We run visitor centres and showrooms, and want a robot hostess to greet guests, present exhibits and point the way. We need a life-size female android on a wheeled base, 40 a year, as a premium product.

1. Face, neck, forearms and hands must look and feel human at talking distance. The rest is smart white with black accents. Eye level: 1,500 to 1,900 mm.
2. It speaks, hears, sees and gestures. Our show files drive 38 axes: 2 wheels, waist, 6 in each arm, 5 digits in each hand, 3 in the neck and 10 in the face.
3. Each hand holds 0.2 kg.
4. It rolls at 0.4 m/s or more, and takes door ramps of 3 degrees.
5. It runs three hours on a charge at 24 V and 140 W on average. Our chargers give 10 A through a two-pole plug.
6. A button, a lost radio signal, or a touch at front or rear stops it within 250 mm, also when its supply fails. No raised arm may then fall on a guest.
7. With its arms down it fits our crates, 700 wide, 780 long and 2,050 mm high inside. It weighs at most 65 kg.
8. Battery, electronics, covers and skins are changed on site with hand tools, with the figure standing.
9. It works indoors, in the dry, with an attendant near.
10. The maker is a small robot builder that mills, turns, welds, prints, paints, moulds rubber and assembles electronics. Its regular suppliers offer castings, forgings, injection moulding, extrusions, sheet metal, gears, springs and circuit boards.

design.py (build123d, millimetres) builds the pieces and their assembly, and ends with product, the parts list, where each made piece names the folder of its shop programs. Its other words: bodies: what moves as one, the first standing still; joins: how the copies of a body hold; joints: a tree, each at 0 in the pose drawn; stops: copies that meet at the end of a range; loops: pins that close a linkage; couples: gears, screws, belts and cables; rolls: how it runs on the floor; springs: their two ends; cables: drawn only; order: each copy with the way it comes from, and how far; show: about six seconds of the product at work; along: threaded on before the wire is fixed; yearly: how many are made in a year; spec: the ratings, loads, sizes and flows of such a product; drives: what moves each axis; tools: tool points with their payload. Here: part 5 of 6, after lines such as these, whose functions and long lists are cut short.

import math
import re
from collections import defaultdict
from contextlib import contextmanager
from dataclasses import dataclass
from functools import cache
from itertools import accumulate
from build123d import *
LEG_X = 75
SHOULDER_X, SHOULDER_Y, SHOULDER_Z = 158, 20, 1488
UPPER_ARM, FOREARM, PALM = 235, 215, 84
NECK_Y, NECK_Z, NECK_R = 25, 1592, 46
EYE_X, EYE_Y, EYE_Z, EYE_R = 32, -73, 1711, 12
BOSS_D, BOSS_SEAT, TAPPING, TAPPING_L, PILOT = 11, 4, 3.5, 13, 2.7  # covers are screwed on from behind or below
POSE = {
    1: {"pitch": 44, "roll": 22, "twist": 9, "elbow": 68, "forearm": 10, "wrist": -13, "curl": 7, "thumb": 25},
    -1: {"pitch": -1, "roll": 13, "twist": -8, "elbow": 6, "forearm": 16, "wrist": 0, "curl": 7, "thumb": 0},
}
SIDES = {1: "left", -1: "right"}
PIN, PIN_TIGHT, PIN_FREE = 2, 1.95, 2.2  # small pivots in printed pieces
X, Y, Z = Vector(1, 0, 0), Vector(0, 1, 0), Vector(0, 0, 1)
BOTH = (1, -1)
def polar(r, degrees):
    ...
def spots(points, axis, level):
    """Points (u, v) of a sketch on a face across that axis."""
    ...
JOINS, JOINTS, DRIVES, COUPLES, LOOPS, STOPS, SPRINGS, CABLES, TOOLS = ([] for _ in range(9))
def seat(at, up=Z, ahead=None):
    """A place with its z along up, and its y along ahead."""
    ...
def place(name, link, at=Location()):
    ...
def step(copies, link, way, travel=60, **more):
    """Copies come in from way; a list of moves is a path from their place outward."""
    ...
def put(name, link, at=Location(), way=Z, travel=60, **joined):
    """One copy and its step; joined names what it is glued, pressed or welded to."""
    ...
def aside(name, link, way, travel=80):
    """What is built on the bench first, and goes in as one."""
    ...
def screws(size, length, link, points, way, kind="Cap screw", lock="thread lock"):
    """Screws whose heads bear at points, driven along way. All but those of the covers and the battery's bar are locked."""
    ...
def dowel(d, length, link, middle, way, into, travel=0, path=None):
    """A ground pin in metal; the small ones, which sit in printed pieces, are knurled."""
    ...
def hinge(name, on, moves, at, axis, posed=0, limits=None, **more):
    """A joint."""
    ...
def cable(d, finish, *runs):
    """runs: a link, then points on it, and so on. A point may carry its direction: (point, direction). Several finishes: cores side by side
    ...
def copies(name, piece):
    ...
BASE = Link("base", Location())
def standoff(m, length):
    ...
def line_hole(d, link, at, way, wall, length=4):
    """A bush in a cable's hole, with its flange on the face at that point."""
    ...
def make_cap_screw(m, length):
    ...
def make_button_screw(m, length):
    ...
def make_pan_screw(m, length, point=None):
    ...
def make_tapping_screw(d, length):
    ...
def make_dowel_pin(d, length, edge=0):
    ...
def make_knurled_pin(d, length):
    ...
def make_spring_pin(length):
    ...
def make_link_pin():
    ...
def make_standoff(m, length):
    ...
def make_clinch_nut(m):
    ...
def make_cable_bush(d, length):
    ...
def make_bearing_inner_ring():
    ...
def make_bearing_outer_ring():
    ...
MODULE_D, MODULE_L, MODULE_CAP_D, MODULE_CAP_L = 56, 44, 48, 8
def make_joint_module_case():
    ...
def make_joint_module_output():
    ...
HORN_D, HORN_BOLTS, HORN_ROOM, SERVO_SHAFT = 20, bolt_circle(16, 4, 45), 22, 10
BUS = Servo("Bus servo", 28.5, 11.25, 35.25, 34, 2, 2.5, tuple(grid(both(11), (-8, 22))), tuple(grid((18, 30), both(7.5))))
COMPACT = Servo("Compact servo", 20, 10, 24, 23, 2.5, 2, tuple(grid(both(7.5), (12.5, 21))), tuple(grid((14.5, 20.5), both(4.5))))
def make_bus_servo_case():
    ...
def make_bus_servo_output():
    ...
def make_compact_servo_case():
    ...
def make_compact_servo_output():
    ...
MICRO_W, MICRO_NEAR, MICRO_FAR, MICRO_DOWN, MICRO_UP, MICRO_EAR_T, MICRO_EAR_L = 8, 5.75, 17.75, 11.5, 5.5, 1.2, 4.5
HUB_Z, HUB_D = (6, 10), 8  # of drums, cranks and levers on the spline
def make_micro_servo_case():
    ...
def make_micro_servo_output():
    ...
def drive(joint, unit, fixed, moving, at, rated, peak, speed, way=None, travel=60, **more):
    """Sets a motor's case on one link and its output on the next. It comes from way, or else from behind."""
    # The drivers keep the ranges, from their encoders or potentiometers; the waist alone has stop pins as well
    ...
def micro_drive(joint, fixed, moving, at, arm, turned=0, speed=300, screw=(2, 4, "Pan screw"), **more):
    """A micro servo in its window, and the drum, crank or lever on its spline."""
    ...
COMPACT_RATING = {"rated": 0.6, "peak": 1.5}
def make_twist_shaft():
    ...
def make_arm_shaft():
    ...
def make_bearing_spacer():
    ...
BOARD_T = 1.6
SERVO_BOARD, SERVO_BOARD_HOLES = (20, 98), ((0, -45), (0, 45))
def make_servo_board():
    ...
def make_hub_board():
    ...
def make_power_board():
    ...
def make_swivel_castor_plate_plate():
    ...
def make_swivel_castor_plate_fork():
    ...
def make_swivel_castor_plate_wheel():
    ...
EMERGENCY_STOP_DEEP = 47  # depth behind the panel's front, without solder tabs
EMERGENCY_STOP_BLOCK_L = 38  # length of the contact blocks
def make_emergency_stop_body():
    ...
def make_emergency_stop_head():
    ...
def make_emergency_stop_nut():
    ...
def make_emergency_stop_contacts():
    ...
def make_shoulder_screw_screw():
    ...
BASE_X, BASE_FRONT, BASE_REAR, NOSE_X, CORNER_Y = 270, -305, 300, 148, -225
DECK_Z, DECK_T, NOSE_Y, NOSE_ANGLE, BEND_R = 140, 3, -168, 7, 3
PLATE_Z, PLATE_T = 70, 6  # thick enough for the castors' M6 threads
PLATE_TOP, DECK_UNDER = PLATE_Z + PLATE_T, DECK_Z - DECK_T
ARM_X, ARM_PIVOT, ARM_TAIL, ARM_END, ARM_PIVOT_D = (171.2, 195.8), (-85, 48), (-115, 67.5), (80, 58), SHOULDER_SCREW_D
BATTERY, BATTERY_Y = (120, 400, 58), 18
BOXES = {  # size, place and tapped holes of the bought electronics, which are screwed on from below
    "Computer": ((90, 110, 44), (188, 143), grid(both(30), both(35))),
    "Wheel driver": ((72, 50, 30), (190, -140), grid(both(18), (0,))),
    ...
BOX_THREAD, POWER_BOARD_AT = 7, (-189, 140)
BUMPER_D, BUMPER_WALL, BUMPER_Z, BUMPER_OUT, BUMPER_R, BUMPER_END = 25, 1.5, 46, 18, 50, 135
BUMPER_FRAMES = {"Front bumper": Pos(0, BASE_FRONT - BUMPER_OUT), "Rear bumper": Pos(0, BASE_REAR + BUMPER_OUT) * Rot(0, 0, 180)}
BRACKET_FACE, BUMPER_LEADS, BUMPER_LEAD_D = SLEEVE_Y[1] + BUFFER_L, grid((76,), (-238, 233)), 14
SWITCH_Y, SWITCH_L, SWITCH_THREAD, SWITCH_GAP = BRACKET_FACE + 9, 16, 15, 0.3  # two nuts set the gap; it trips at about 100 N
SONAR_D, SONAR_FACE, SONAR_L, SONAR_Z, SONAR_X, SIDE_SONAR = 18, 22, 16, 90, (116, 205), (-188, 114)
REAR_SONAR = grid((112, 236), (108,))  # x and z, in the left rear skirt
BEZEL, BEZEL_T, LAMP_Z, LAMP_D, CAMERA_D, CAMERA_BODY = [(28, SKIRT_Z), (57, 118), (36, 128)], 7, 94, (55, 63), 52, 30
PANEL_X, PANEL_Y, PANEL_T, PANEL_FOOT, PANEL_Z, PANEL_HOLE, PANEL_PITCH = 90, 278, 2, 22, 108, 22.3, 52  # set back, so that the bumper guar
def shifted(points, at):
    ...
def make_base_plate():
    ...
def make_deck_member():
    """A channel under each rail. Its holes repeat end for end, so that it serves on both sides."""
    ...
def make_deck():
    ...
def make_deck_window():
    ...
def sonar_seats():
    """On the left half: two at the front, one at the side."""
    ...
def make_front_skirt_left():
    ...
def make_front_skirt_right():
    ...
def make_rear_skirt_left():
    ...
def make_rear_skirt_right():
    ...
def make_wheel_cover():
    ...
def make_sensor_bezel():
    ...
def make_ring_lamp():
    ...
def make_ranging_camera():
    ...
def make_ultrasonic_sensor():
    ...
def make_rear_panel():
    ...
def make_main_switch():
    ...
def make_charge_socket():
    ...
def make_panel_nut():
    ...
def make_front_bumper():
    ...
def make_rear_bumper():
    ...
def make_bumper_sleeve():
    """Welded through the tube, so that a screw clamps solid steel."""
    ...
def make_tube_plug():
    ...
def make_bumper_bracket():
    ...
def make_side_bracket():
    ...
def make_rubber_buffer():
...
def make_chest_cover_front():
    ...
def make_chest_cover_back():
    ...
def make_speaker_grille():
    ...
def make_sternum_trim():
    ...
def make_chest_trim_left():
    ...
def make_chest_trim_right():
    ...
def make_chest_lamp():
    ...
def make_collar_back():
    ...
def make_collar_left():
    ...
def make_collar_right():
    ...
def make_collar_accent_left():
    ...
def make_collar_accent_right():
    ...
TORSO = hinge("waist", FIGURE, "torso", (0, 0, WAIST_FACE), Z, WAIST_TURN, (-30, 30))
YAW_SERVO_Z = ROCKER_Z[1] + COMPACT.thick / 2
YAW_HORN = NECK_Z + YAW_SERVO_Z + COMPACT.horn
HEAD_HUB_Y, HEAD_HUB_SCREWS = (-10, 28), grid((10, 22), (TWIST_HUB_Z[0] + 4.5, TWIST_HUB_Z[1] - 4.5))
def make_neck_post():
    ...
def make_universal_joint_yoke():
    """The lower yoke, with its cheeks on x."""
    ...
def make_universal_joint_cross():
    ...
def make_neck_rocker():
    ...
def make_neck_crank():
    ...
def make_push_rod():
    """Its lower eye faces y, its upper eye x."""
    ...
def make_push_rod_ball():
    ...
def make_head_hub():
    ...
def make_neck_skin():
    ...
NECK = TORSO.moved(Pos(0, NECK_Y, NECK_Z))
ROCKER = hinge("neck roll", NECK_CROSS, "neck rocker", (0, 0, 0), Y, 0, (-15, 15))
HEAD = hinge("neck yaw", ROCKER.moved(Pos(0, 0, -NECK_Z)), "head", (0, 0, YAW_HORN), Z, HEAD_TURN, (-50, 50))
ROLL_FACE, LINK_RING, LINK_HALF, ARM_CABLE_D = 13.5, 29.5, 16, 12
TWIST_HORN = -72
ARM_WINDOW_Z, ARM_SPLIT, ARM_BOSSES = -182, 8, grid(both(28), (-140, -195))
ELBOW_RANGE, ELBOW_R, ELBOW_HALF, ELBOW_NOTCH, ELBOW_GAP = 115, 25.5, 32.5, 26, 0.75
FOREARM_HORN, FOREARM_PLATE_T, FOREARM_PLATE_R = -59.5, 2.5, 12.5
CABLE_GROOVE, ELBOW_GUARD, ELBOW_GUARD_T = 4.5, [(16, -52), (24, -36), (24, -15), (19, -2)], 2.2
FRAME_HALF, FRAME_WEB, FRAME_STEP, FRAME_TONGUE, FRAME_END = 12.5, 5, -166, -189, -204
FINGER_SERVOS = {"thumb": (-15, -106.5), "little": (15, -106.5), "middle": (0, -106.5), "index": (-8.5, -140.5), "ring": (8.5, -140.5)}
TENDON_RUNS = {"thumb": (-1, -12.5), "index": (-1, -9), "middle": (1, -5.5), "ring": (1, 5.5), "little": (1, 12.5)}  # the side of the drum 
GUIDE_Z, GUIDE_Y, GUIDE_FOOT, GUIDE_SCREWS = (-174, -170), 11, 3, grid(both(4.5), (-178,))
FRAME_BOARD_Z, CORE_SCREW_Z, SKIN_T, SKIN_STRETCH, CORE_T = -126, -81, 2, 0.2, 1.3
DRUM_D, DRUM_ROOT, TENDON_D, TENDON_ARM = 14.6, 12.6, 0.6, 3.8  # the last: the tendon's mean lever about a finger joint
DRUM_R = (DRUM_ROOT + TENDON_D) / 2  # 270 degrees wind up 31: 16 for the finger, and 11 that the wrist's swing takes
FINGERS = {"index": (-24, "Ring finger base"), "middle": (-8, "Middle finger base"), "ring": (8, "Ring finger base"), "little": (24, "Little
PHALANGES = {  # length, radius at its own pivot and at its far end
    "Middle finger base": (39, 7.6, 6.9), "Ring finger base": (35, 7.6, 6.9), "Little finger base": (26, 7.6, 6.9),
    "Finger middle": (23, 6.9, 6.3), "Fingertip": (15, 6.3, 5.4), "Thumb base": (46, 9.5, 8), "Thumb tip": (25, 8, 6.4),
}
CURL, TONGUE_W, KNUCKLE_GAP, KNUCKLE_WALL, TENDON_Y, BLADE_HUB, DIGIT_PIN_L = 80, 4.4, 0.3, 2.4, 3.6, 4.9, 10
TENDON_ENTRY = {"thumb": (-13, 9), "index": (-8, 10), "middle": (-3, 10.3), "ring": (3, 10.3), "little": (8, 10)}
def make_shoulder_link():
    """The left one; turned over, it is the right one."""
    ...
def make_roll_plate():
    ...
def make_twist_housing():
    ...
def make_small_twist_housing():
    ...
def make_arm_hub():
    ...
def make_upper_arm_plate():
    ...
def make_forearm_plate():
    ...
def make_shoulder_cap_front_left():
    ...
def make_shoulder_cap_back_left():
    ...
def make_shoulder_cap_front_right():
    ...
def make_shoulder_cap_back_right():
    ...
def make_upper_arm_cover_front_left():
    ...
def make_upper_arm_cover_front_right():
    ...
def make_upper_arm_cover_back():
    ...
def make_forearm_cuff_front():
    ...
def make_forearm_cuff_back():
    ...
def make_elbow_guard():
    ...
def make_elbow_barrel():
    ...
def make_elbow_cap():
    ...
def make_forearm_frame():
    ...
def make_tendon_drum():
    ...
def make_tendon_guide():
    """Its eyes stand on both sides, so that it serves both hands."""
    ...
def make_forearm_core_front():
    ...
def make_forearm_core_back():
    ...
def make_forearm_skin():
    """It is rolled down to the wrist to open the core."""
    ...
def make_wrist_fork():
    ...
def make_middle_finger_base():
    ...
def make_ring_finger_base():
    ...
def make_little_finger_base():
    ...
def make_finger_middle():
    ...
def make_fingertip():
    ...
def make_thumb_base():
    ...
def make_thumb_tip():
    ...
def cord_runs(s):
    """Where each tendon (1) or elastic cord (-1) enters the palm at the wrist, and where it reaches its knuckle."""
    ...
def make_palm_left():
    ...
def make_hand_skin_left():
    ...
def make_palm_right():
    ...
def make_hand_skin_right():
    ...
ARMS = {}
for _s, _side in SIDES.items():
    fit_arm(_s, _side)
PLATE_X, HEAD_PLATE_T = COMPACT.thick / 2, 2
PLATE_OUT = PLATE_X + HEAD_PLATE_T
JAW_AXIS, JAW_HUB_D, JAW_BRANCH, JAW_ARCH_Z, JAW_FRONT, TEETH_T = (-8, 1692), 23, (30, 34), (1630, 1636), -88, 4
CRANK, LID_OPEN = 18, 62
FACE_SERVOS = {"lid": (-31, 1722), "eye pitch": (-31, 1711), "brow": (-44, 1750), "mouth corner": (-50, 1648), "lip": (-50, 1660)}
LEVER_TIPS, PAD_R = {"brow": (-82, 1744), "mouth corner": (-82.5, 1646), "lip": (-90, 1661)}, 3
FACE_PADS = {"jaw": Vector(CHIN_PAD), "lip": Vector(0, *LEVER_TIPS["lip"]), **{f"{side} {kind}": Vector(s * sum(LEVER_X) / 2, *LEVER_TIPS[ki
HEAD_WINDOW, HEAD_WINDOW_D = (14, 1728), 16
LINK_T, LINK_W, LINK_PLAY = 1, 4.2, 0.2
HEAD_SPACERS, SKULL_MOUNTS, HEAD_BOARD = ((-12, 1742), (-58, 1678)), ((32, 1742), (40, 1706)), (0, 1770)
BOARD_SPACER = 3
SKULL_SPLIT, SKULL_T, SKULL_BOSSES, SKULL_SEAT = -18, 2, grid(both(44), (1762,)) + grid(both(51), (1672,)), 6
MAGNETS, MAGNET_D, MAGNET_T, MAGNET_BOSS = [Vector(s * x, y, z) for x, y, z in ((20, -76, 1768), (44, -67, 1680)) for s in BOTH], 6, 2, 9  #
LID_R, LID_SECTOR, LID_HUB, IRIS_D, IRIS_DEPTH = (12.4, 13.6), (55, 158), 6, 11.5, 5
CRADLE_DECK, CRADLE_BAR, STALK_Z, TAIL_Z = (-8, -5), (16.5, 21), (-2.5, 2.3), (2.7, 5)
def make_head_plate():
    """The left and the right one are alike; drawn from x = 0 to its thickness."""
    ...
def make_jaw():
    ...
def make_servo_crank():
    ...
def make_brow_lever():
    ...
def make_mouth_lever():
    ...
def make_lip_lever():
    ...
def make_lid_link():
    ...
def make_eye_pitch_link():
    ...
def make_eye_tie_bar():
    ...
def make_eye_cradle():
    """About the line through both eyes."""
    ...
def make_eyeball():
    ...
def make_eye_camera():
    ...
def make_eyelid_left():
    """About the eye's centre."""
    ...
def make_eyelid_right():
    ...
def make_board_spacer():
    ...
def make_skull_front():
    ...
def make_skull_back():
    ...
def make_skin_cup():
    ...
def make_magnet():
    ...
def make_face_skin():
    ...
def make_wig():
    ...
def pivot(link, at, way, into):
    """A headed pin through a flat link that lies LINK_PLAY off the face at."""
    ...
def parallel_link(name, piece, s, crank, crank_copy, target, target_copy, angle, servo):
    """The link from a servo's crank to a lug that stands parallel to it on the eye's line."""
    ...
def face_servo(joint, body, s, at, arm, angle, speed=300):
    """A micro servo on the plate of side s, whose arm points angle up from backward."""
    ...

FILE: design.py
def fit_eyes():
    line = Vector(0, EYE_Y, EYE_Z)
    cradle = hinge("eye pitch", HEAD, "eye cradle", line, X, 0, (-20, 20)).moved(Pos(line))
    crank = hinge("eye yaw", cradle, "eye yaw crank", (0, 0, 0), Z, 0, (-30, 30))
    with aside("eye cradle", HEAD, [Z * 14, -Y * 80]):
        carrier = put("Eye cradle", cradle)
        lever = micro_drive("eye yaw", cradle, crank, Pos(0, 0, CRADLE_DECK[1]), "Servo crank", screw=(2.2, 6.5, "Tapping screw"))
    bar = hinge("eye tie bar", crank, "eye tie bar", (0, CRANK, 0), Z)
    balls, lids = {}, {}
    for s, side in SIDES.items():
        dowel(PIN, 12, cradle, (s * (PLATE_OUT - 0.2), 0, 0), s * X, [carrier], path=[X * (7 * s), -Y * 30])
        eye = hinge(f"{side} eye", cradle, f"{side} eye", (s * EYE_X, 0, 0), Z).moved(Pos(s * EYE_X, 0))
        lid = hinge(f"{side} lid", HEAD, f"{side} lid", line + X * (s * 17), X, 0, (0, 45)).moved(Pos(line + X * (s * EYE_X)))
        with aside(f"{side} eye", HEAD, [X * (6 * s), -Y * 50]):
            balls[s] = eye, put("Eyeball", eye)
            put("Eye camera", eye, way=-Y, travel=15, glue=balls[s][1])
            lids[s] = lid, put(f"Eyelid {side}", lid, way=Vector(0, -0.3, 1), travel=20)
        dowel(PIN, 18, eye, (0, 0, 0), -Z, [balls[s][1]])
        LOOPS.append({"between": [bar.name, eye.name], "at": eye.point((0, CRANK, 0)), "axis": HEAD.way(Z)})
    put("Eye tie bar", bar, seat((0, CRANK, TAIL_Z[1] + LINK_PLAY), Z, X), [Z * 3, X * 90])
    for link, copy in ((crank, lever), *balls.values()):
        pivot(link, (0, CRANK, TAIL_Z[1]), Z, copy)
    for name, piece, s, kind, angle, (target, copy) in (
        ("left lid", "Lid link", 1, "lid", LID_OPEN, lids[1]), ("right lid", "Lid link", -1, "lid", LID_OPEN, lids[-1]), ("eye pitch", "Eye pitch link", 1, "eye pitch", -90, (cradle, carrier)),
    ):
        arm = hinge(f"{name} crank", HEAD, f"{name} crank", (s * PLATE_OUT, *FACE_SERVOS[kind]), X)
        parallel_link(name, piece, s, arm, face_servo(name, arm, s, FACE_SERVOS[kind], "Servo crank", angle), target, copy, angle, FACE_SERVOS[kind])


def fit_head():
    jaw = hinge("jaw", HEAD, "jaw", (0, *JAW_AXIS), X, 0, (0, 18))
    with aside("head frame", HEAD, Z, 40):
        drive("jaw", "Compact servo", HEAD, jaw, seat((0, *JAW_AXIS), X, Y), speed=150, **COMPACT_RATING)
        for s in BOTH:
            plate = put("Head plate", HEAD, Pos(PLATE_X if s > 0 else -PLATE_OUT, 0), s * X, 20)
            line_hole(HEAD_WINDOW_D, HEAD, (s * PLATE_OUT, *HEAD_WINDOW), s * X, plate)
            screws(2, 6, HEAD, [Vector(s * PLATE_OUT, JAW_AXIS[0] + v, JAW_AXIS[1] + u) for u, v in COMPACT.face_holes], -s * X, "Pan screw")
            if s > 0:
                step([place(standoff(3, COMPACT.thick), HEAD, seat(p, X)) for p in spots(HEAD_SPACERS + SKULL_MOUNTS, X, -PLATE_X)], HEAD, -X, 20)
            screws(3, 8, HEAD, spots(HEAD_SPACERS, X, s * PLATE_OUT), -s * X, "Button screw")
        movers = {"jaw": (jaw, put("Jaw", jaw, way=-Y, travel=95))}
        for s in BOTH:
            screws(2, 6, jaw, spots(shifted(HORN_BOLTS, JAW_AXIS), X, s * (COMPACT.horn + 3)), -s * X)
        fit_eyes()
        for kind, arm, sides, swing in (("brow", "Brow lever", BOTH, 6), ("mouth corner", "Mouth lever", BOTH, 6), ("lip", "Lip lever", (-1,), 3.5)):
            for s in sides:
                name, at, tip = kind if kind == "lip" else f"{SIDES[s]} {kind}", FACE_SERVOS[kind], LEVER_TIPS[kind]
                body = hinge(name, HEAD, f"{name} lever", (s * PLATE_OUT, *at), X, 0, (-swing, swing))
                movers[name] = body, face_servo(name, body, s, at, arm, math.degrees(math.atan2(tip[1] - at[1], tip[0] - at[0])), 60)
        for s in BOTH:
            face = HEAD.moved(seat((s * PLATE_OUT, *HEAD_BOARD), s * X, Y))
            step([place("Board spacer", face, Pos(*p)) for p in SERVO_BOARD_HOLES], face, Z, 10)
            put("Servo board", face, Pos(0, 0, BOARD_SPACER), travel=15)
            screws(2, 8, face, spots(SERVO_BOARD_HOLES, Z, BOARD_SPACER + BOARD_T), -Z, "Pan screw")
    for s in BOTH:
        screws(3, 8, HEAD, spots([(y, YAW_HORN + z) for y, z in HEAD_HUB_SCREWS], X, s * PLATE_OUT), -s * X, "Button screw")
    back = put("Skull back", HEAD, way=Y, travel=100)
    for s in BOTH:
        screws(3, 12, HEAD, spots(SKULL_MOUNTS, X, s * (PLATE_OUT + SKULL_SEAT)), -s * X, lock=None)
    front = put("Skull front", HEAD, way=-Y, travel=90)
    screws(TAPPING, TAPPING_L, HEAD, spots(SKULL_BOSSES, Y, SKULL_SPLIT + BOSS_SEAT), -Y, "Tapping screw")
    fixed = [put("Magnet", HEAD, seat(p, Y), -Y, 25, glue=front) for p in MAGNETS]
    for name, p in FACE_PADS.items():
        link, mover = movers[name]
        put("Skin cup", link, seat(p, Y), -Y, 15, snap=mover)
    with aside("face", HEAD, -Y, 100):
        skin = put("Face skin", HEAD)
        for p, other in zip(MAGNETS, fixed):
            put("Magnet", HEAD, seat(p, -Y), Y, 70, press=skin, magnet=other)
    put("Wig", HEAD, travel=300, glue=back)  # on wig tape, from which it peels off


fit_head()


# ---------------------------------------------------------------- Wiring
# Rails   24 V 30 A   battery, main switch, fuse F1 on the power board
#         24 V 15 A   wheels, and 24 V 15 A figure: fuses F4 and F5 behind contactor K1, whose coil runs through the radio stop and the stop button
#         12 V 5 A    computer converter, from fuse F2 ahead of K1: computer, ultrasonic sensors, ranging camera, ring and thigh lamps
#         12 V 10 A   servo converter 12 V, from the hub board: compact servos, loudspeaker, chest lamp; a fuse for each limb
#          6 V 15 A   servo converter 6 V, from the hub board: servo boards and micro servos; a slow fuse for each servo board
# Loads   hub motors with their encoders           wheel driver (CAN); one motor cable each, through the axle
#         brake relay                              coil on the wheel driver's braking input, fed through the radio stop and the stop button's second contact;
#                                                  without current it lays resistors across the driver's motor terminals; one cable for both
#         waist module with brake and encoder      its own driver (CAN); a supply and a bus cable, up the legs
#         shoulder modules with brake and encoder  their own drivers (CAN); hub board, shoulder cables
#         arm twist, elbow, forearm twist, wrist   their own drivers (RS-485); hub board, arm cable, then from servo to servo
#         neck cranks                              their own drivers (RS-485); hub board, neck cable
#         neck yaw and jaw                         their own drivers (RS-485); hub board, head cable, then from servo to servo
#         finger and face servos                   pulse outputs of the four servo boards; one lead each
#         bumper switches, sensors, cameras        inputs of the computer; one cable each, the ultrasonic sensors in two chains
#         loudspeaker's amplifier, microphone      line output and microphone input of the computer; a screened lead each, up the left leg
# In the arm and head cables each rail has its own core, which runs on past the plugs of the servos that don't take it
# Loops in the shoulder caps, the upper arms, the neck and the skull pay out cable as the joints move
# Tendons are nylon-coated steel rope, 0.6, that breaks at 250 N, and the drums pull 45; the cords are polyurethane, fitted 20 % stretched
POWER_PLUGS = {"battery": (14, 45), "stop": (34, 14), "wheels": (16, -45), "figure": (-14, -45), "computer": (-32, 34)}
HUB_PLUGS = {"supply": (-10, -27), "bus": (11, -28), "converters": (30, -26), "neck": (-30, -28), "chest": (-42, 0), "left arm": (26, 27), "head": (0, 27), "right arm": (-26, 27)}
SERVO_PLUGS, SERVO_BUS_PLUG, SERVO_NEXT_PLUG = ((-1, 8), (1, 8), (1, 18), (-1, -22), (1, -22)), (0, 35), (-1, -34)  # an edge (1 or -1), and how far along it
PLUG_H, SIDE_PLUG_H, COMPUTER_FRONT = 9, 1.5, BOXES["Computer"][1][1] - BOXES["Computer"][0][1] / 2
RED, DARK, GREY_LEAD, TENDON, ELASTIC = "red rubber", "black rubber", "grey rubber", "steel", "white rubber"
PAIR, SERVO_LEAD = (RED, DARK), (DARK, RED, "white rubber")
ELBOW_LOOP_Z = -140  # the top of the elbow cable's loop, with the arm straight
THIN_LEADS_Y = 3.9  # in the waist's bore the cameras' leads lie behind the two thick cables, and those of the sound in front


def on_power_board(name, beside=0):
    return (POWER_BOARD_AT[0] + POWER_PLUGS[name][0] + beside, POWER_BOARD_AT[1] + POWER_PLUGS[name][1], PLATE_TOP + 8 + BOARD_T + PLUG_H), Z


def on_hub_board(name, beside=0):
    return (HUB_PLUGS[name][0] + beside, SPINE_Y[0] - SPINE_T - 8 - BOARD_T - PLUG_H, HUB_BOARD_Z + HUB_PLUGS[name][1]), -Y


def into(plug):
    return plug[0], -plug[1]

def wire_base():
    (_, deep, _), (_, middle), _ = BOXES["Wheel driver"]
    rear, front, near, far = BATTERY_Y + BATTERY[1] / 2, COMPUTER_FRONT, middle + deep / 2, middle - deep / 2
    switch, contacts = PANEL_Y - 38, (PANEL_Y - EMERGENCY_STOP_DEEP + 8, PANEL_Z + EMERGENCY_STOP_BLOCK_L / 2 + 2)
    (wide, thick, _), (radio_x, radio_y), _ = BOXES["Radio stop receiver"]
    cable(4, RED, BASE, ((-42, rear, 108), Y), ((-47, switch, PANEL_Z), Y))
    cable(4, RED, BASE, ((-57, switch, PANEL_Z), -Y), (-70, 224, 110), ((-101, 205, 112), -X), (-160, 190, 118), into(on_power_board("battery", -3.6)))
    cable(4, DARK, BASE, ((-50, rear, 92), Y), ((-65, 233, 92), -X), (-82, 214, 96), ((-101, 198, 101), -X), (-152, 184, 112), into(on_power_board("battery", 3.6)))
    cable(6, DARK, BASE, ((PANEL_PITCH, PANEL_Y - 26, PANEL_Z), -Y), ((44, rear, PANEL_Z), -Y))
    cable(4, GREY_LEAD, BASE, on_power_board("stop"), (-152, 174, 124), (-154, 198, 106), ((-156, radio_y - thick / 2, 88), Y))
    cable(4, GREY_LEAD, BASE, ((radio_x + wide / 2, radio_y - 6, 90), X), (-122, 208, 98), ((-101, 195, 111), X), (-76, 214, 124), (-30, 234, 131), ((-5, *contacts), X + Y))
    cable(3, GREY_LEAD, BASE, ((5, *contacts), X - Y), (40, 232, 131), (76, 208, 126), ((82, 100, 122), -Y), ((82, -165, 122), -Y), ((115, -192, 120), X), (170, -196, 106), ((190, far, 98), Y))
    (relay_wide, _, _), (relay_x, relay_y), _ = BOXES["Brake relay"]
    cable(6, DARK, BASE, ((214, far, 90), -Y), (204, -208, 88), (172, -231, 86), ((relay_x + relay_wide / 2, relay_y + 2, 86), -X))
    cable(6, DARK, BASE, on_power_board("wheels"), (-155, 78, 116), ((-101, 40, 101), X), ((-80, 12, 92), -Y), ((-80, -175, 92), -Y), ((-45, -206, 92), X), ((150, -206, 90), X), ((180, far, 90), Y))
    cable(4, DARK, BASE, on_power_board("computer"), (-208, 158, 120), (-176, 80, 128), ((-168, -50, 118), -Y), ((-185, near, 88), -Y))
    cable(4, DARK, BASE, ((-180, far, 88), -Y), ((-150, -198, 100), X), ((50, -198, 100), X), ((72, -172, 100), Y), ((72, 10, 100), Y), ((101, 38, 100), X), (140, 56, 94), ((152, front, 90), Y))
    cable(4, GREY_LEAD, BASE, ((190, front, 106), -Y), ((170, 30, 120), -Y), ((170, -60, 116), -Y), ((192, near, 96), -Y))
    cable(5, DARK, BASE, ((170, near, 92), Y), (156, -55, 102), (156, -20, 84), WHEEL_ARMS[1], ((ARM_X[0], 0, WHEEL_Z), X), ((ARM_X[1] - 6, 0, WHEEL_Z), X))
    cable(5, DARK, BASE, ((200, far, 90), -Y), ((160, -216, 100), -X), ((-110, -214, 108), -X), ((-142, -175, 108), Y), (-150, -55, 102), (-156, -20, 84), WHEEL_ARMS[-1], ((-ARM_X[0], 0, WHEEL_Z), -X), ((6 - ARM_X[1], 0, WHEEL_Z), -X))
    corridor = lambda x, z, y, plug: [((x, -172, z), Y), ((x, y - 24, z), Y), ((101, y, z), X), (plug - 14, y + 16, z), ((plug, front, z), Y)]
    switches = [(frame * Pos(0, SWITCH_Y + SWITCH_L, BUMPER_Z)).position for frame in BUMPER_FRAMES.values()]
    cable(3, GREY_LEAD, BASE, (switches[0], Y), (30, -244, 46), ((*BUMPER_LEADS[0], PLATE_Z), Z), (80, -224, 98), *corridor(86, 106, 35, 172))
    cable(3, GREY_LEAD, BASE, (switches[1], -Y), (30, 239, 46), ((*BUMPER_LEADS[1], PLATE_Z), Z), (80, 216, 96), ((101, 200, 100), X), ((143, 190, 100), X))
    cable(4, GREY_LEAD, BASE, ((0, -280, LAMP_Z), Y), (28, -240, 112), *corridor(72, 112, 40, 162))
    cable(1.2, PAIR, BASE, ((sum(LAMP_D) / 4, -306, LAMP_Z), Y), ((sum(LAMP_D) / 4, -298, LAMP_Z), Y), ((CAMERA_BODY / 2, -286, LAMP_Z), -X))
    backs = [(Vector(s * p.X, p.Y, p.Z), Vector(s * w.X, w.Y, 0)) for s in BOTH for p, w in [((at * Pos(0, 0, -SONAR_L)).position, -Plane(at).z_dir) for at in sonar_seats()][::-s]]
    for (a, out), (b, back) in zip(backs, backs[1:]):
        cable(3, GREY_LEAD, BASE, (a - Z * 3, out), (a + b) / 2 + (out + back).normalized() * (34 if a.X * b.X < 0 else 14) - Z * (4 if a.X * b.X < 0 else 0), (b + Z * 3, -back))
    cable(3, GREY_LEAD, BASE, (backs[0][0] + Z * 3, -X), (215, -178, 122), ((180, -100, 128), Y), ((180, 40, 128), Y), ((205, front, 106), Y))
    (inner, high), (outer, _), tail = *REAR_SONAR, BASE_REAR - SONAR_L
    for s in BOTH:
        cable(3, GREY_LEAD, BASE, ((s * outer, tail, high), -Y), (s * (inner + outer) / 2, tail - 14, high + 2), ((s * inner, tail, high + 3), Y))
    cable(3, GREY_LEAD, BASE, ((inner, tail, high - 3), -Y), (130, 258, 103), (158, 226, 103), ((165, front + BOXES["Computer"][0][1], 103), -Y))
    cable(3, GREY_LEAD, BASE, (backs[-1][0] - Z * 3, X + Y), (-222, -168, 116), ((-186, -100, 133), Y), ((-186, 40, 133), Y), ((-184, 190, 133), Y), (-150, 238, 114), (-124, 258, 103), ((-inner, tail, high - 3), Y))  # clear of the battery's way out


def wire_body():
    front, foot, bore = COMPUTER_FRONT, WAIST_FACE - MODULE_L, 2.45

    def up_leg(s, y):
        """From the deck to the tube's window."""
        return [FIGURE, ((s * LEG_X, y, DECK_Z), Z), ((s * (LEG_X + 3), y, TUBE_WINDOW_Z - 19), Z), ((s * (LEG_X - 16), y, TUBE_WINDOW_Z), -s * X)]

    def through_waist(s):
        return [((s * 24, -2.6, TUBE_WINDOW_Z), -s * X), ((s * bore, 0, foot - 14), Z), ((s * bore, 0, WAIST_HUB_Z[0]), Z), TORSO, ((s * bore, 0, WAIST_HUB_Z[1] + 20), Z), ((s * 8, 2, 1320), Z), ((s * 8, -20, 1346), -Y), ((s * 9, -58, 1364), Z)]

    cable(4.8, RED, BASE, on_power_board("figure", -2), (-180, 74, 120), ((-101, 46, 111), X), *up_leg(-1, -2.6), *through_waist(-1), into(on_hub_board("supply")))
    cable(4.5, GREY_LEAD, BASE, ((180, front, 98), -Y), (160, 60, 104), ((101, 47, 111), -X), *up_leg(1, -2.6), *through_waist(1), into(on_hub_board("bus")))
    for s, finish, start in ((-1, RED, [on_power_board("figure", 2), (-176, 82, 114), ((-101, 52, 106), X)]), (1, GREY_LEAD, [((168, front, 98), -Y), (150, 66, 104), ((101, 53, 106), -X)])):
        cable(4, finish, BASE, *start, *up_leg(s, 2.6), ((s * 34, 2.6, TUBE_WINDOW_Z), -s * X), ((s * 15, 0, foot), Z))
    for s, end in ((1, [((101, 44, 96), X), (136, 62, 86), ((147, front, 84), Y)]), (-1, [((-101, 44, 96), -X), (-138, 10, 98), (-144, -70, 92), ((-165, -115, 88), -Y)])):
        cable(1.2, PAIR, FIGURE, ((s * THIGH_LAMP[0], THIGH_LAMP[1] + 8, THIGH_LAMP[2]), Y), (s * 104, -34, 815), ((s * 116, -22, 880), Z), ((s * 106, -2, 1030), Z), ((s * (LEG_X + 16), 0, TUBE_WINDOW_Z), -s * X),
              ((s * (LEG_X + 9), 0, TUBE_WINDOW_Z - 12), -Z), ((s * (LEG_X + 7), 0, DECK_Z), -Z), BASE, *end)
    for x, z in zip((-3, 3), CONVERTER_Z):
        cable(5, DARK, TORSO, on_hub_board("converters", x), ((20 + x, -60, 1358 + x), -Z), ((x, -20, 1338), Y), ((x, 14 + x, 1318), -Z), ((x, 12 + x, z - 2), -Z), ((x, SPINE_Y[1] - CONVERTER[2], z - 24), Y))
    cable(3, GREY_LEAD, TORSO, on_hub_board("chest", -2), ((-44, -52, 1395), -Z), (-40, -44, 1320), ((-20, -38, SPEAKER_Z), X))
    cable(1.2, PAIR, TORSO, on_hub_board("chest", 2), ((-40, -52, 1422), Z), (-30, -50, 1462), (-8, -38, 1480), ((0, CHEST_LAMP[1] + 9, CHEST_LAMP[2]), -Y))
    speaker = [(26, -44, 1346), (32, -42, 1312), ((20, -38, SPEAKER_Z), -X)]
    microphone = [(42, -50, 1372), ((44, -52, 1422), Z), (34, -45, 1462), (14, -38, 1478), ((4, CHEST_LAMP[1] + 9, CHEST_LAMP[2]), -Y)]
    for s, end in ((-1, speaker), (1, microphone)):
        x, low = 0.7 * s, TUBE_WINDOW_Z - 4
        cable(1.2, DARK, BASE, ((190, front, 114 + x), -Y), (160, 64, 120 + x), ((101, 54, 116 + x), -X), (79 + x, 53, 114 + x), FIGURE, ((LEG_X - 5 + x, 7 + x, DECK_Z), Z), ((LEG_X - 5 + x, 5 + x, low - 18), Z),
              ((LEG_X - 12, 2 + x, low), -X), ((26, 1 + x, low - 2), -X), (6 + x, x - 9, TUBE_WINDOW_Z + x), ((x, -THIN_LEADS_Y, foot - 6), Z), ((x, -THIN_LEADS_Y, WAIST_HUB_Z[0]), Z),
              TORSO, ((x, -THIN_LEADS_Y, WAIST_HUB_Z[1] + 20), Z), ((15 + x, -8, 1325), Z), ((13 + x, -20, 1351 - x), -Y), *end)
    under = NECK_SERVO[1] - BUS.far
    cable(4, DARK, TORSO, on_hub_board("neck"), ((-22, -54, 1366), -Z), ((-3, -20, 1357), Y), (-26, 26, 1376), ((-NECK_SERVO[0] - 4.5, NECK_SERVO_Y, under), Z))
    cable(4, DARK, TORSO, ((4.5 - NECK_SERVO[0], NECK_SERVO_Y, under), -Z), ((0, NECK_SERVO_Y, under - 26), X), ((NECK_SERVO[0] - 4.5, NECK_SERVO_Y, under), Z))


def wire_arm(s, side):
    arm, m = ARMS[s], lambda x, y, z: (s * x, y, z)
    back, flange = PITCH_FACE - MODULE_L, -LINK_FLANGE[0]
    to_shoulder = lambda x, z: [TORSO, on_hub_board(f"{side} arm", s * x), (m(20 + x, -53, 1449 + z / 2), Z), (m(10, -20, 1461 + z), Y)]
    through_bore = lambda y: [(m(back, SHOULDER_Y + y, SHOULDER_Z), s * X), arm["shoulder"], (m(flange, y, 0), s * X)]
    cable(3.5, DARK, *to_shoulder(4, 5), m(26, -3, 1472), (m(back, SHOULDER_Y - 15, SHOULDER_Z), s * X))
    cable(3, DARK, *to_shoulder(0, 0), m(30, 4, 1473), m(40, 15, 1484), *through_bore(-2), m(-33, -12, 0), m(-29, -25, 0), m(-24.5, -31.7, 0), (m(-16, ROLL_FACE - MODULE_L - 1.5, 0), s * X))
    socket = TWIST_HORN + BUS.horn
    cable(3.5, DARK, *to_shoulder(-4, -5), m(27, 7, 1470), m(38, 19, 1482), *through_bore(2), m(-33, 0, -12), arm["roll"], (m(-28, 1, -40), -Z), (m(-27, 2, -64), -Z), (m(-25, -13, -79), -Y),
          m(-23, -27, -68), m(-14, -37, -55.5), (m(-5, -BUS.far - 1.8, socket), s * X))
    cable(3.5, DARK, arm["roll"], (m(5, -BUS.far - 1.8, socket), s * X), m(14.5, -36.5, -54), m(19.5, -27, -62), m(24, -14, -84), arm["upper"], (m(24, 0, -114), -Z), m(15, -3, -140), m(5, -4, -168), (m(0, -4.5, BUS.far - UPPER_ARM), -Z))
    groove = ELBOW_R - CABLE_GROOVE / 2
    y, z = polar(groove, -POSE[s]["elbow"] / 2)
    top = ELBOW_LOOP_Z - groove * math.radians(POSE[s]["elbow"]) / 2
    loop = [(m(-16, 4.5, top - 12), Z), (m(-4, 3, top), s * X), (m(7, 2, top - 12), -Z), (m(3, 5, ARM_WINDOW_Z + 5), Vector(m(-1, 3, -3)))]
    cable(3, DARK, arm["upper"], (m(0, 4.5, BUS.far - UPPER_ARM), Z), *loop, (m(0, 15, ARM_WINDOW_Z), Y), (m(3, 24, -196), -Z), (m(0, groove, 8 - UPPER_ARM), -Z), (m(0, y, z - UPPER_ARM), Vector(0, z, -y)),
          arm["elbow"], m(0, 25, -12), m(-3, 29, -34), (m(-4.5, COMPACT.far + 1, FOREARM_HORN + COMPACT.horn), -Z))
    board = arm["forearm"].moved(seat((0, -FRAME_HALF - BOARD_T, FRAME_BOARD_Z), -Y, Z))
    edge = lambda e, along: ((e * SERVO_BOARD[0] / 2, along, SIDE_PLUG_H), e * X)
    cable(3, DARK, arm["elbow"], (m(4.5, COMPACT.far + 1.5, FOREARM_HORN + COMPACT.horn), s * X), m(20, 20, -48), m(27, 2, -52), m(20, -17, -58), arm["forearm"], m(6, -27, -74), board, ((*SERVO_BUS_PLUG, 5), -Z))
    cable(2, DARK, board, edge(*SERVO_NEXT_PLUG), arm["forearm"], (-18, -9, -167), (-14, 0, -179), (-7, 6, -184), ((0, 4.5, COMPACT.far - FOREARM), -Z))
    for (x, z), (e, along) in zip(FINGER_SERVOS.values(), SERVO_PLUGS):
        low = z - MICRO_FAR
        between_ends = [(e * 18, -13, low - 3)] if abs(x) > 10 else [(e * 15, -8, low - 4), (e * 17, -11, low + 3)] if x else [(9, -8, low - 6), (21.5, -8, low - 3), (21, -14, low + 10)]
        cable(0.8, SERVO_LEAD, arm["forearm"], ((x, -8, low), -Z), *between_ends, board, into(edge(e, along)))
    for name, links in arm["digits"].items():
        drum, bones = arm["drums"][name], ("Thumb base", "Thumb tip") if name == "thumb" else (FINGERS[name][1], "Finger middle", "Fingertip")
        inside = lambda v: [item for link, bone in zip(links, bones) for item in (link, ((0, v, -2 * (v > 0)), -Z), ((0, v, (2 if bone == bones[-1] else 6) - PHALANGES[bone][0]), -Z))]
        palm = {k: [arm["wrist"], *((m(*p), Vector(m(*(end - start)))) for p in (start, end)), *inside(k * TENDON_Y)] for k in BOTH for start, end in [cord_runs(k)[name]]}
        (leaves, eye), (x, z) = TENDON_RUNS[name], FINGER_SERVOS[name]
        centre, guide, (u, _) = Vector(x, sum(HUB_Z) / 2, z), Vector(eye, GUIDE_Y, GUIDE_Z[1]), TENDON_ENTRY[name]
        start = centre + (guide - centre - X * (leaves * DRUM_R)).cross(Y).normalized() * (leaves * DRUM_R)
        taut = Vector(m(*(guide - start)))
        cable(TENDON_D, TENDON, drum, (m(start.X - x, start.Y, start.Z - z), taut), arm["forearm"], (m(*(guide + (start - guide) * 0.15)), taut), (m(eye, GUIDE_Y, GUIDE_Z[0]), -Z), m(0.9 * u, GUIDE_Y - 0.4, 2 - FOREARM), *palm[1])
        cable(1.5, ELASTIC, *palm[-1])


def wire_head():
    yaw, (jaw_y, jaw_z) = NECK_Z + YAW_SERVO_Z, JAW_AXIS
    cable(4, DARK, TORSO, on_hub_board("head"), ((0, -54, 1450), Z), ((0, -20, 1463), Y), (0, 28, 1466), ((0, NECK_CABLE_Y + 2, NECK_DECK_Z[1]), Z), NECK, (16, 28, -62), (-14, 30, -26),
          ROCKER, (-4, 35, 14), ((-4.5, COMPACT.far + 1, YAW_SERVO_Z), Vector(0, -1, 1)))
    cable(3, DARK, ROCKER, ((4.5, COMPACT.far + 1.5, YAW_SERVO_Z), Z), (4, 29, YAW_SERVO_Z + 12), HEAD, (0, 46, 1660), (0, 43, 1681), ((0, jaw_y + COMPACT.far, jaw_z - 4.5), -Y))
    boards = {s: HEAD.moved(seat((s * (PLATE_OUT + BOARD_SPACER + BOARD_T), *HEAD_BOARD), s * X, Y)) for s in BOTH}
    cable(3, DARK, HEAD, ((0, jaw_y + COMPACT.far, jaw_z + 4.5), Y), ((0, 27, 1712), Z), ((PLATE_OUT, 14, 1730), X), (30, 20, 1750), (32, 32, 1765), boards[1], ((*SERVO_BUS_PLUG, 5), -Z))
    cable(2, DARK, boards[1], ((SERVO_BOARD[0] / 2 * SERVO_NEXT_PLUG[0], SERVO_NEXT_PLUG[1], SIDE_PLUG_H), SERVO_NEXT_PLUG[0] * X), HEAD, (12, -28, 1788), (-8, -4, 1790), (-26, 22, 1782), boards[-1], ((*SERVO_BUS_PLUG, 5), -Z))
    cable(1.5, RED, HEAD, ((-3, jaw_y + COMPACT.far, jaw_z + 4.5), Y), ((-3, 27, 1712), Z), ((-PLATE_OUT, 16, 1732), -X), (-30, 22, 1750), (-33, 33, 1762), boards[-1], ((SERVO_BUS_PLUG[0] - 3, SERVO_BUS_PLUG[1], 5), -Z))  # the right board's own 6 V
    for s, kinds in ((1, ("lid", "eye pitch", "brow", "mouth corner", "eye yaw")), (-1, ("lid", "lip", "brow", "mouth corner"))):
        for k, (kind, (e, along)) in enumerate(zip(kinds, SERVO_PLUGS)):
            y, z = FACE_SERVOS.get(kind, (EYE_Y, EYE_Z - 13))
            start = [((s * 5, y + MICRO_FAR, z), Y)]
            rise = [(s * 6, y + MICRO_FAR + 6, z + 6), (s * 6, -26, 1680), (s * 7, -22, 1703), (s * 6, -6, 1705), (s * 5, 2, 1712)] if z < jaw_z else [(0, -40, 1702), (0, -6, 1708)] if kind == "eye yaw" else []
            through = [((s * PLATE_OUT, 10 + 2 * k, 1726 + 2 * (k % 2)), s * X), (s * 21, 8 + k, 1738)]
            upper = e * s < 0
            cable(0.8, SERVO_LEAD, HEAD, *start, *rise, *through, *([(s * 26, along + 4, 1762), (s * 25, along, 1783)] if upper else []), boards[s], ((e * SERVO_BOARD[0] / 2, along, SIDE_PLUG_H), -e * X))
        cable(1, GREY_LEAD, HEAD.named(f"{SIDES[s]} eye"), ((s * (EYE_X + 1), EYE_Y + IRIS_DEPTH - EYE_R, EYE_Z), Y), (s * (EYE_X + 3.5), EYE_Y - 2.5, EYE_Z), (s * (EYE_X + 6), EYE_Y + 12, EYE_Z),
              HEAD, (s * 42, -40, 1712), (s * 42, -10, 1706), (s * 30, 20, 1680), (s * 20, 16, 1640), ROCKER, (s * 18, 20, 14),
              NECK, ((s * 27, 19, -54), -Z), ((s * 28, 7, -66), -Y), ((s * 27, -5, -54), Z), ((s * 24, 6, -42), Y), (s * 19, 17, -58),
              TORSO, ((s * 5, NECK_CABLE_Y - 3, NECK_DECK_Z[1]), -Z), ((s * 3, 32, 1400), -Z), ((s * 2, 26, 1200), -Z), ((0.6 * s, THIN_LEADS_Y, WAIST_HUB_Z[1] + 6), -Z), FIGURE, ((0.6 * s, THIN_LEADS_Y, WAIST_FACE - MODULE_L - 4), -Z),
              ((24, s, TUBE_WINDOW_Z + 4.5), X), ((LEG_X - 14, s, TUBE_WINDOW_Z + 4.5), X), ((LEG_X - 5, s, TUBE_WINDOW_Z - 8), -Z), ((LEG_X - 6, s, DECK_Z), -Z),
              BASE, ((101, 44 + s, 116), X), (150, 58 + s, 112), ((158 + 2 * s, COMPUTER_FRONT, 106), Y))


wire_base()
wire_body()
for _s, _side in SIDES.items():
    wire_arm(_s, _side)
wire_head()


if __name__ == "__main__":
    assembly = Compound(children=[
        *copies("Base plate", make_base_plate()),  # Base plate
        *copies("Power board", make_power_board()),  # Power board
        *copies("Castor plate", make_swivel_castor_plate_plate()),  # Castor plate
        *copies("Castor fork", make_swivel_castor_plate_fork()),  # Castor fork
        *copies("Castor wheel", make_swivel_castor_plate_wheel()),  # Castor wheel
        *copies("Pivot block", make_pivot_block()),  # Pivot block
        *copies("Wheel spring", make_wheel_spring()),  # Wheel spring
        *copies("Wheel arm", make_wheel_arm()),  # Wheel arm
        *copies("Arm bush", make_arm_bush()),  # Arm bush
        *copies("Hub motor case", make_hub_motor_case()),  # Hub motor case
        *copies("Hub motor output", make_hub_motor_output()),  # Hub motor output
        *copies("Hub motor tyre", make_hub_motor_tyre()),  # Hub motor tyre
        *copies("Pivot screw, thread lock", make_shoulder_screw_screw()),  # Pivot screw, thread lock
        *copies("Thrust washer", make_thrust_washer()),  # Thrust washer
        *copies("Front bumper", make_front_bumper()),  # Front bumper
        *copies("Bumper sleeve", make_bumper_sleeve()),  # Bumper sleeve
        *copies("Rubber buffer", make_rubber_buffer()),  # Rubber buffer
        *copies("Tube plug", make_tube_plug()),  # Tube plug
        *copies("Bumper switch", make_bumper_switch()),  # Bumper switch
        *copies("Switch nut", make_switch_nut()),  # Switch nut
        *copies("Bumper bracket", make_bumper_bracket()),  # Bumper bracket
        *copies("Side bracket", make_side_bracket()),  # Side bracket
        *copies("Rear bumper", make_rear_bumper()),  # Rear bumper
        *copies("Deck member", make_deck_member()),  # Deck member
        *copies("Clinch nut M6", make_clinch_nut(6)),  # Clinch nut M6
        *copies("Deck", make_deck()),  # Deck
        *copies("Deck window", make_deck_window()),  # Deck window
        *copies("Deck rail", make_deck_rail()),  # Deck rail
        *copies("Rail cap", make_rail_cap()),  # Rail cap
        *copies("Foot plate", make_foot_plate()),  # Foot plate
        *copies("Battery guide", make_battery_guide()),  # Battery guide
        *copies("Battery", make_battery()),  # Battery
        *copies("Battery bar", make_battery_bar()),  # Battery bar
        *copies("Computer", make_computer()),  # Computer
        *copies("Wheel driver", make_wheel_driver()),  # Wheel driver
        *copies("Brake relay", make_brake_relay()),  # Brake relay
        *copies("Computer converter", make_computer_converter()),  # Computer converter
        *copies("Radio stop receiver", make_radio_stop_receiver()),  # Radio stop receiver
        *copies("Rear panel", make_rear_panel()),  # Rear panel
        *copies("Emergency stop body", make_emergency_stop_body()),  # Emergency stop body
        *copies("Emergency stop head", make_emergency_stop_head()),  # Emergency stop head
        *copies("Emergency stop nut", make_emergency_stop_nut()),  # Emergency stop nut
        *copies("Emergency stop contacts", make_emergency_stop_contacts()),  # Emergency stop contacts
        *copies("Main switch", make_main_switch()),  # Main switch
        *copies("Panel nut", make_panel_nut()),  # Panel nut
        *copies("Charge socket", make_charge_socket()),  # Charge socket
        *copies("Sensor bezel", make_sensor_bezel()),  # Sensor bezel
        *copies("Ranging camera", make_ranging_camera()),  # Ranging camera
        *copies("Ring lamp", make_ring_lamp()),  # Ring lamp
        *copies("Front skirt left", make_front_skirt_left()),  # Front skirt left
        *copies("Ultrasonic sensor", make_ultrasonic_sensor()),  # Ultrasonic sensor
        *copies("Rear skirt left", make_rear_skirt_left()),  # Rear skirt left
        *copies("Wheel cover", make_wheel_cover()),  # Wheel cover
        *copies("Front skirt right", make_front_skirt_right()),  # Front skirt right
        *copies("Rear skirt right", make_rear_skirt_right()),  # Rear skirt right
        *copies("Sole flange", make_sole_flange()),  # Sole flange
        *copies("Leg tube", make_leg_tube()),  # Leg tube
        *copies("Pelvis plate", make_pelvis_plate()),  # Pelvis plate
        *copies("Joint module case", make_joint_module_case()),  # Joint module case
        *copies("Joint module output", make_joint_module_output()),  # Joint module output
        *copies("Waist hub", make_waist_hub()),  # Waist hub
        *copies("Spine plate back", make_spine_plate_back()),  # Spine plate back
        *copies("Servo converter 12 V", make_servo_converter_12_v()),  # Servo converter 12 V
        *copies("Servo converter 6 V", make_servo_converter_6_v()),  # Servo converter 6 V
        *copies("Shoulder mount", make_shoulder_mount()),  # Shoulder mount
        *copies("Bus servo case", make_bus_servo_case()),  # Bus servo case
        *copies("Bus servo output", make_bus_servo_output()),  # Bus servo output
        *copies("Neck crank", make_neck_crank()),  # Neck crank
        *copies("Neck deck", make_neck_deck()),  # Neck deck
        *copies("Neck post", make_neck_post()),  # Neck post
        *copies("Neck rocker", make_neck_rocker()),  # Neck rocker
        *copies("Universal joint yoke", make_universal_joint_yoke()),  # Universal joint yoke
        *copies("Universal joint cross", make_universal_joint_cross()),  # Universal joint cross
        *copies("Compact servo case", make_compact_servo_case()),  # Compact servo case
        *copies("Compact servo output", make_compact_servo_output()),  # Compact servo output
        *copies("Twist shaft", make_twist_shaft()),  # Twist shaft
        *copies("Bearing inner ring", make_bearing_inner_ring()),  # Bearing inner ring
        *copies("Bearing outer ring", make_bearing_outer_ring()),  # Bearing outer ring
        *copies("Small twist housing", make_small_twist_housing()),  # Small twist housing
        *copies("Head hub", make_head_hub()),  # Head hub
        *copies("Push rod ball", make_push_rod_ball()),  # Push rod ball
        *copies("Push rod", make_push_rod()),  # Push rod
        *copies("Spine plate front", make_spine_plate_front()),  # Spine plate front
        *copies("Loudspeaker", make_loudspeaker()),  # Loudspeaker
        *copies("Hub board", make_hub_board()),  # Hub board
        *copies("Shoe back left", make_shoe_back_left()),  # Shoe back left
        *copies("Shoe front left", make_shoe_front_left()),  # Shoe front left
        *copies("Shin cover back left", make_shin_cover_back_left()),  # Shin cover back left
        *copies("Shin cover front left", make_shin_cover_front_left()),  # Shin cover front left
        *copies("Outer calf panel left", make_outer_calf_panel_left()),  # Outer calf panel left
        *copies("Inner calf panel left", make_inner_calf_panel_left()),  # Inner calf panel left
        *copies("Thigh cover back left", make_thigh_cover_back_left()),  # Thigh cover back left
        *copies("Thigh cover front left", make_thigh_cover_front_left()),  # Thigh cover front left
        *copies("Knee pad left", make_knee_pad_left()),  # Knee pad left
        *copies("Thigh lamp", make_thigh_lamp()),  # Thigh lamp
        *copies("Shoe back right", make_shoe_back_right()),  # Shoe back right
        *copies("Shoe front right", make_shoe_front_right()),  # Shoe front right
        *copies("Shin cover back right", make_shin_cover_back_right()),  # Shin cover back right
        *copies("Shin cover front right", make_shin_cover_front_right()),  # Shin cover front right
        *copies("Outer calf panel right", make_outer_calf_panel_right()),  # Outer calf panel right
        *copies("Inner calf panel right", make_inner_calf_panel_right()),  # Inner calf panel right
        *copies("Thigh cover back right", make_thigh_cover_back_right()),  # Thigh cover back right
        *copies("Thigh cover front right", make_thigh_cover_front_right()),  # Thigh cover front right
        *copies("Knee pad right", make_knee_pad_right()),  # Knee pad right
        *copies("Pelvis cover back", make_pelvis_cover_back()),  # Pelvis cover back
        *copies("Pelvis cover front", make_pelvis_cover_front()),  # Pelvis cover front
        *copies("Waist trim left", make_waist_trim_left()),  # Waist trim left
        *copies("Hip cap left", make_hip_cap_left()),  # Hip cap left
        *copies("Waist trim right", make_waist_trim_right()),  # Waist trim right
        *copies("Hip cap right", make_hip_cap_right()),  # Hip cap right
        *copies("Neck skin", make_neck_skin()),  # Neck skin
        *copies("Belly cover back", make_belly_cover_back()),  # Belly cover back
        *copies("Belly cover front", make_belly_cover_front()),  # Belly cover front
        *copies("Chest cover back", make_chest_cover_back()),  # Chest cover back
        *copies("Collar back", make_collar_back()),  # Collar back
        *copies("Chest cover front", make_chest_cover_front()),  # Chest cover front
        *copies("Speaker grille", make_speaker_grille()),  # Speaker grille
        *copies("Sternum trim", make_sternum_trim()),  # Sternum trim
        *copies("Chest trim left", make_chest_trim_left()),  # Chest trim left
        *copies("Chest trim right", make_chest_trim_right()),  # Chest trim right
        *copies("Chest lamp", make_chest_lamp()),  # Chest lamp
        *copies("Collar left", make_collar_left()),  # Collar left
        *copies("Collar accent left", make_collar_accent_left()),  # Collar accent left
        *copies("Collar right", make_collar_right()),  # Collar right
        *copies("Collar accent right", make_collar_accent_right()),  # Collar accent right
        *copies("Shoulder link", make_shoulder_link()),  # Shoulder link
        *copies("Arm shaft", make_arm_shaft()),  # Arm shaft
        *copies("Bearing spacer", make_bearing_spacer()),  # Bearing spacer
        *copies("Twist housing", make_twist_housing()),  # Twist housing
        *copies("Arm hub", make_arm_hub()),  # Arm hub
        *copies("Roll plate", make_roll_plate()),  # Roll plate
        *copies("Upper arm plate", make_upper_arm_plate()),  # Upper arm plate
        *copies("Shoulder cap back left", make_shoulder_cap_back_left()),  # Shoulder cap back left
        *copies("Shoulder cap front left", make_shoulder_cap_front_left()),  # Shoulder cap front left
        *copies("Elbow barrel", make_elbow_barrel()),  # Elbow barrel
        *copies("Upper arm cover back", make_upper_arm_cover_back()),  # Upper arm cover back
        *copies("Upper arm cover front left", make_upper_arm_cover_front_left()),  # Upper arm cover front left
        *copies("Forearm plate", make_forearm_plate()),  # Forearm plate
        *copies("Elbow cap", make_elbow_cap()),  # Elbow cap
        *copies("Forearm cuff back", make_forearm_cuff_back()),  # Forearm cuff back
        *copies("Forearm cuff front", make_forearm_cuff_front()),  # Forearm cuff front
        *copies("Elbow guard", make_elbow_guard()),  # Elbow guard
        *copies("Forearm frame", make_forearm_frame()),  # Forearm frame
        *copies("Micro servo case", make_micro_servo_case()),  # Micro servo case
        *copies("Micro servo output", make_micro_servo_output()),  # Micro servo output
        *copies("Tendon drum", make_tendon_drum()),  # Tendon drum
        *copies("Tendon guide", make_tendon_guide()),  # Tendon guide
        *copies("Servo board", make_servo_board()),  # Servo board
        *copies("Wrist fork", make_wrist_fork()),  # Wrist fork
        *copies("Clinch nut M3", make_clinch_nut(3)),  # Clinch nut M3
        *copies("Forearm core back", make_forearm_core_back()),  # Forearm core back
        *copies("Forearm core front", make_forearm_core_front()),  # Forearm core front
        *copies("Forearm skin", make_forearm_skin()),  # Forearm skin
        *copies("Palm left", make_palm_left()),  # Palm left
        *copies("Hand skin left", make_hand_skin_left()),  # Hand skin left
        *copies("Ring finger base", make_ring_finger_base()),  # Ring finger base
        *copies("Finger middle", make_finger_middle()),  # Finger middle
        *copies("Fingertip", make_fingertip()),  # Fingertip
        *copies("Middle finger base", make_middle_finger_base()),  # Middle finger base
        *copies("Little finger base", make_little_finger_base()),  # Little finger base
        *copies("Thumb base", make_thumb_base()),  # Thumb base
        *copies("Thumb tip", make_thumb_tip()),  # Thumb tip
        *copies("Shoulder cap back right", make_shoulder_cap_back_right()),  # Shoulder cap back right
        *copies("Shoulder cap front right", make_shoulder_cap_front_right()),  # Shoulder cap front right

        *copies("Upper arm cover front right", make_upper_arm_cover_front_right()),  # Upper arm cover front right
        *copies("Palm right", make_palm_right()),  # Palm right
        *copies("Hand skin right", make_hand_skin_right()),  # Hand skin right
        *copies("Head plate", make_head_plate()),  # Head plate
        *copies("Jaw", make_jaw()),  # Jaw
        *copies("Eye cradle", make_eye_cradle()),  # Eye cradle
        *copies("Servo crank", make_servo_crank()),  # Servo crank
        *copies("Eyeball", make_eyeball()),  # Eyeball
        *copies("Eye camera", make_eye_camera()),  # Eye camera
        *copies("Eyelid left", make_eyelid_left()),  # Eyelid left
        *copies("Eyelid right", make_eyelid_right()),  # Eyelid right
        *copies("Eye tie bar", make_eye_tie_bar()),  # Eye tie bar
        *copies("Link pin", make_link_pin()),  # Link pin
        *copies("Lid link", make_lid_link()),  # Lid link
        *copies("Eye pitch link", make_eye_pitch_link()),  # Eye pitch link
        *copies("Brow lever", make_brow_lever()),  # Brow lever
        *copies("Mouth lever", make_mouth_lever()),  # Mouth lever
        *copies("Lip lever", make_lip_lever()),  # Lip lever
        *copies("Board spacer", make_board_spacer()),  # Board spacer
        *copies("Skull back", make_skull_back()),  # Skull back
        *copies("Skull front", make_skull_front()),  # Skull front
        *copies("Magnet", make_magnet()),  # Magnet
        *copies("Skin cup", make_skin_cup()),  # Skin cup
        *copies("Face skin", make_face_skin()),  # Face skin
        *copies("Wig", make_wig()),  # Wig
        *copies("Cable bush 14x8", make_cable_bush(14, 8)),  # Cable bush 14x8
        *copies("Standoff M3x8", make_standoff(3, 8)),  # Standoff M3x8
        *copies("Cap screw M3x10, thread lock", make_cap_screw(3, 10)),  # Cap screw M3x10, thread lock
        *copies("Button screw M3x5, thread lock", make_button_screw(3, 5)),  # Button screw M3x5, thread lock
        *copies("Button screw M6x8, thread lock", make_button_screw(6, 8)),  # Button screw M6x8, thread lock
        *copies("Cap screw M6x16, thread lock", make_cap_screw(6, 16)),  # Cap screw M6x16, thread lock
        *copies("Cap screw M8x8, thread lock", make_cap_screw(8, 8)),  # Cap screw M8x8, thread lock
        *copies("Cap screw M5x30, thread lock", make_cap_screw(5, 30)),  # Cap screw M5x30, thread lock
        *copies("Cable bush 16x4", make_cable_bush(16, 4)),  # Cable bush 16x4
        *copies("Standoff M4x10", make_standoff(4, 10)),  # Standoff M4x10
        *copies("Button screw M4x35, thread lock", make_button_screw(4, 35)),  # Button screw M4x35, thread lock
        *copies("Button screw M4x30, thread lock", make_button_screw(4, 30)),  # Button screw M4x30, thread lock
        *copies("Cap screw M4x6, thread lock", make_cap_screw(4, 6)),  # Cap screw M4x6, thread lock
        *copies("Cap screw M5x8, thread lock", make_cap_screw(5, 8)),  # Cap screw M5x8, thread lock
        *copies("Cable bush 34x4", make_cable_bush(34, 4)),  # Cable bush 34x4
        *copies("Cap screw M6x12, thread lock", make_cap_screw(6, 12)),  # Cap screw M6x12, thread lock
        *copies("Standoff M4x60", make_standoff(4, 60)),  # Standoff M4x60
        *copies("Cap screw M4x12, thread lock", make_cap_screw(4, 12)),  # Cap screw M4x12, thread lock
        *copies("Button screw M6x10, thread lock", make_button_screw(6, 10)),  # Button screw M6x10, thread lock
        *copies("Button screw M6x25, thread lock", make_button_screw(6, 25)),  # Button screw M6x25, thread lock
        *copies("Cable bush 22x24", make_cable_bush(22, 24)),  # Cable bush 22x24
        *copies("Cap screw M8x18, thread lock", make_cap_screw(8, 18)),  # Cap screw M8x18, thread lock
        *copies("Cap screw M5x12, thread lock", make_cap_screw(5, 12)),  # Cap screw M5x12, thread lock
        *copies("Cap screw M4x12, nylon patch", make_cap_screw(4, 12)),  # Cap screw M4x12, nylon patch
        *copies("Cap screw M4x8", make_cap_screw(4, 8)),  # Cap screw M4x8
        *copies("Tapping screw 3.5x13", make_tapping_screw(3.5, 13)),  # Tapping screw 3.5x13
        *copies("Cable bush 14x4", make_cable_bush(14, 4)),  # Cable bush 14x4
        *copies("Dowel pin 6x24", make_dowel_pin(6, 24)),  # Dowel pin 6x24
        *copies("Cap screw M6x35, thread lock", make_cap_screw(6, 35)),  # Cap screw M6x35, thread lock
        *copies("Cap screw M3x12, thread lock", make_cap_screw(3, 12)),  # Cap screw M3x12, thread lock
        *copies("Button screw M3x10, thread lock", make_button_screw(3, 10)),  # Button screw M3x10, thread lock
        *copies("Button screw M4x12, thread lock", make_button_screw(4, 12)),  # Button screw M4x12, thread lock
        *copies("Cap screw M2x8, thread lock", make_cap_screw(2, 8)),  # Cap screw M2x8, thread lock
        *copies("Cap screw M2.5x8, thread lock", make_cap_screw(2.5, 8)),  # Cap screw M2.5x8, thread lock
        *copies("Cap screw M4x18, thread lock", make_cap_screw(4, 18)),  # Cap screw M4x18, thread lock
        *copies("Spring pin 3x24", make_spring_pin(24)),  # Spring pin 3x24
        *copies("Spring pin 3x20", make_spring_pin(20)),  # Spring pin 3x20
        *copies("Cap screw M2x10, thread lock", make_cap_screw(2, 10)),  # Cap screw M2x10, thread lock
        *copies("Cap screw M2x6, thread lock", make_cap_screw(2, 6)),  # Cap screw M2x6, thread lock
        *copies("Cap screw M2x20, thread lock", make_cap_screw(2, 20)),  # Cap screw M2x20, thread lock
        *copies("Spring pin 3x16", make_spring_pin(16)),  # Spring pin 3x16
        *copies("Cap screw M3x16, thread lock", make_cap_screw(3, 16)),  # Cap screw M3x16, thread lock
        *copies("Button screw M3x18, thread lock", make_button_screw(3, 18)),  # Button screw M3x18, thread lock
        *copies("Standoff M3x40", make_standoff(3, 40)),  # Standoff M3x40
        *copies("Button screw M3x8, thread lock", make_button_screw(3, 8)),  # Button screw M3x8, thread lock
        *copies("Cap screw M3x8, thread lock", make_cap_screw(3, 8)),  # Cap screw M3x8, thread lock
        *copies("Cap screw M3x8", make_cap_screw(3, 8)),  # Cap screw M3x8
        *copies("Cap screw M4x10", make_cap_screw(4, 10)),  # Cap screw M4x10
        *copies("Cable bush 12x5", make_cable_bush(12, 5)),  # Cable bush 12x5
        *copies("Cap screw M2.5x25, thread lock", make_cap_screw(2.5, 25)),  # Cap screw M2.5x25, thread lock
        *copies("Cable bush 12x4", make_cable_bush(12, 4)),  # Cable bush 12x4
        *copies("Cap screw M2.5x6, thread lock", make_cap_screw(2.5, 6)),  # Cap screw M2.5x6, thread lock
        *copies("Cap screw M2.5x10", make_cap_screw(2.5, 10)),  # Cap screw M2.5x10
        *copies("Cap screw M2.5x6", make_cap_screw(2.5, 6)),  # Cap screw M2.5x6
        *copies("Cap screw M2.5x8", make_cap_screw(2.5, 8)),  # Cap screw M2.5x8
        *copies("Pan screw M2x4, thread lock", make_pan_screw(2, 4)),  # Pan screw M2x4, thread lock
        *copies("Pan screw M2x5, thread lock", make_pan_screw(2, 5)),  # Pan screw M2x5, thread lock
        *copies("Pan screw M2x6, thread lock", make_pan_screw(2, 6)),  # Pan screw M2x6, thread lock
        *copies("Cap screw M3x40, thread lock", make_cap_screw(3, 40)),  # Cap screw M3x40, thread lock
        *copies("Knurled pin 2x10", make_knurled_pin(2, 10)),  # Knurled pin 2x10
        *copies("Knurled pin 2x60", make_knurled_pin(2, 60)),  # Knurled pin 2x60
        *copies("Knurled pin 2x16", make_knurled_pin(2, 16)),  # Knurled pin 2x16
        *copies("Standoff M3x23", make_standoff(3, 23)),  # Standoff M3x23
        *copies("Tapping screw 2.2x6.5", make_tapping_screw(2.2, 6.5)),  # Tapping screw 2.2x6.5
        *copies("Knurled pin 2x12", make_knurled_pin(2, 12)),  # Knurled pin 2x12
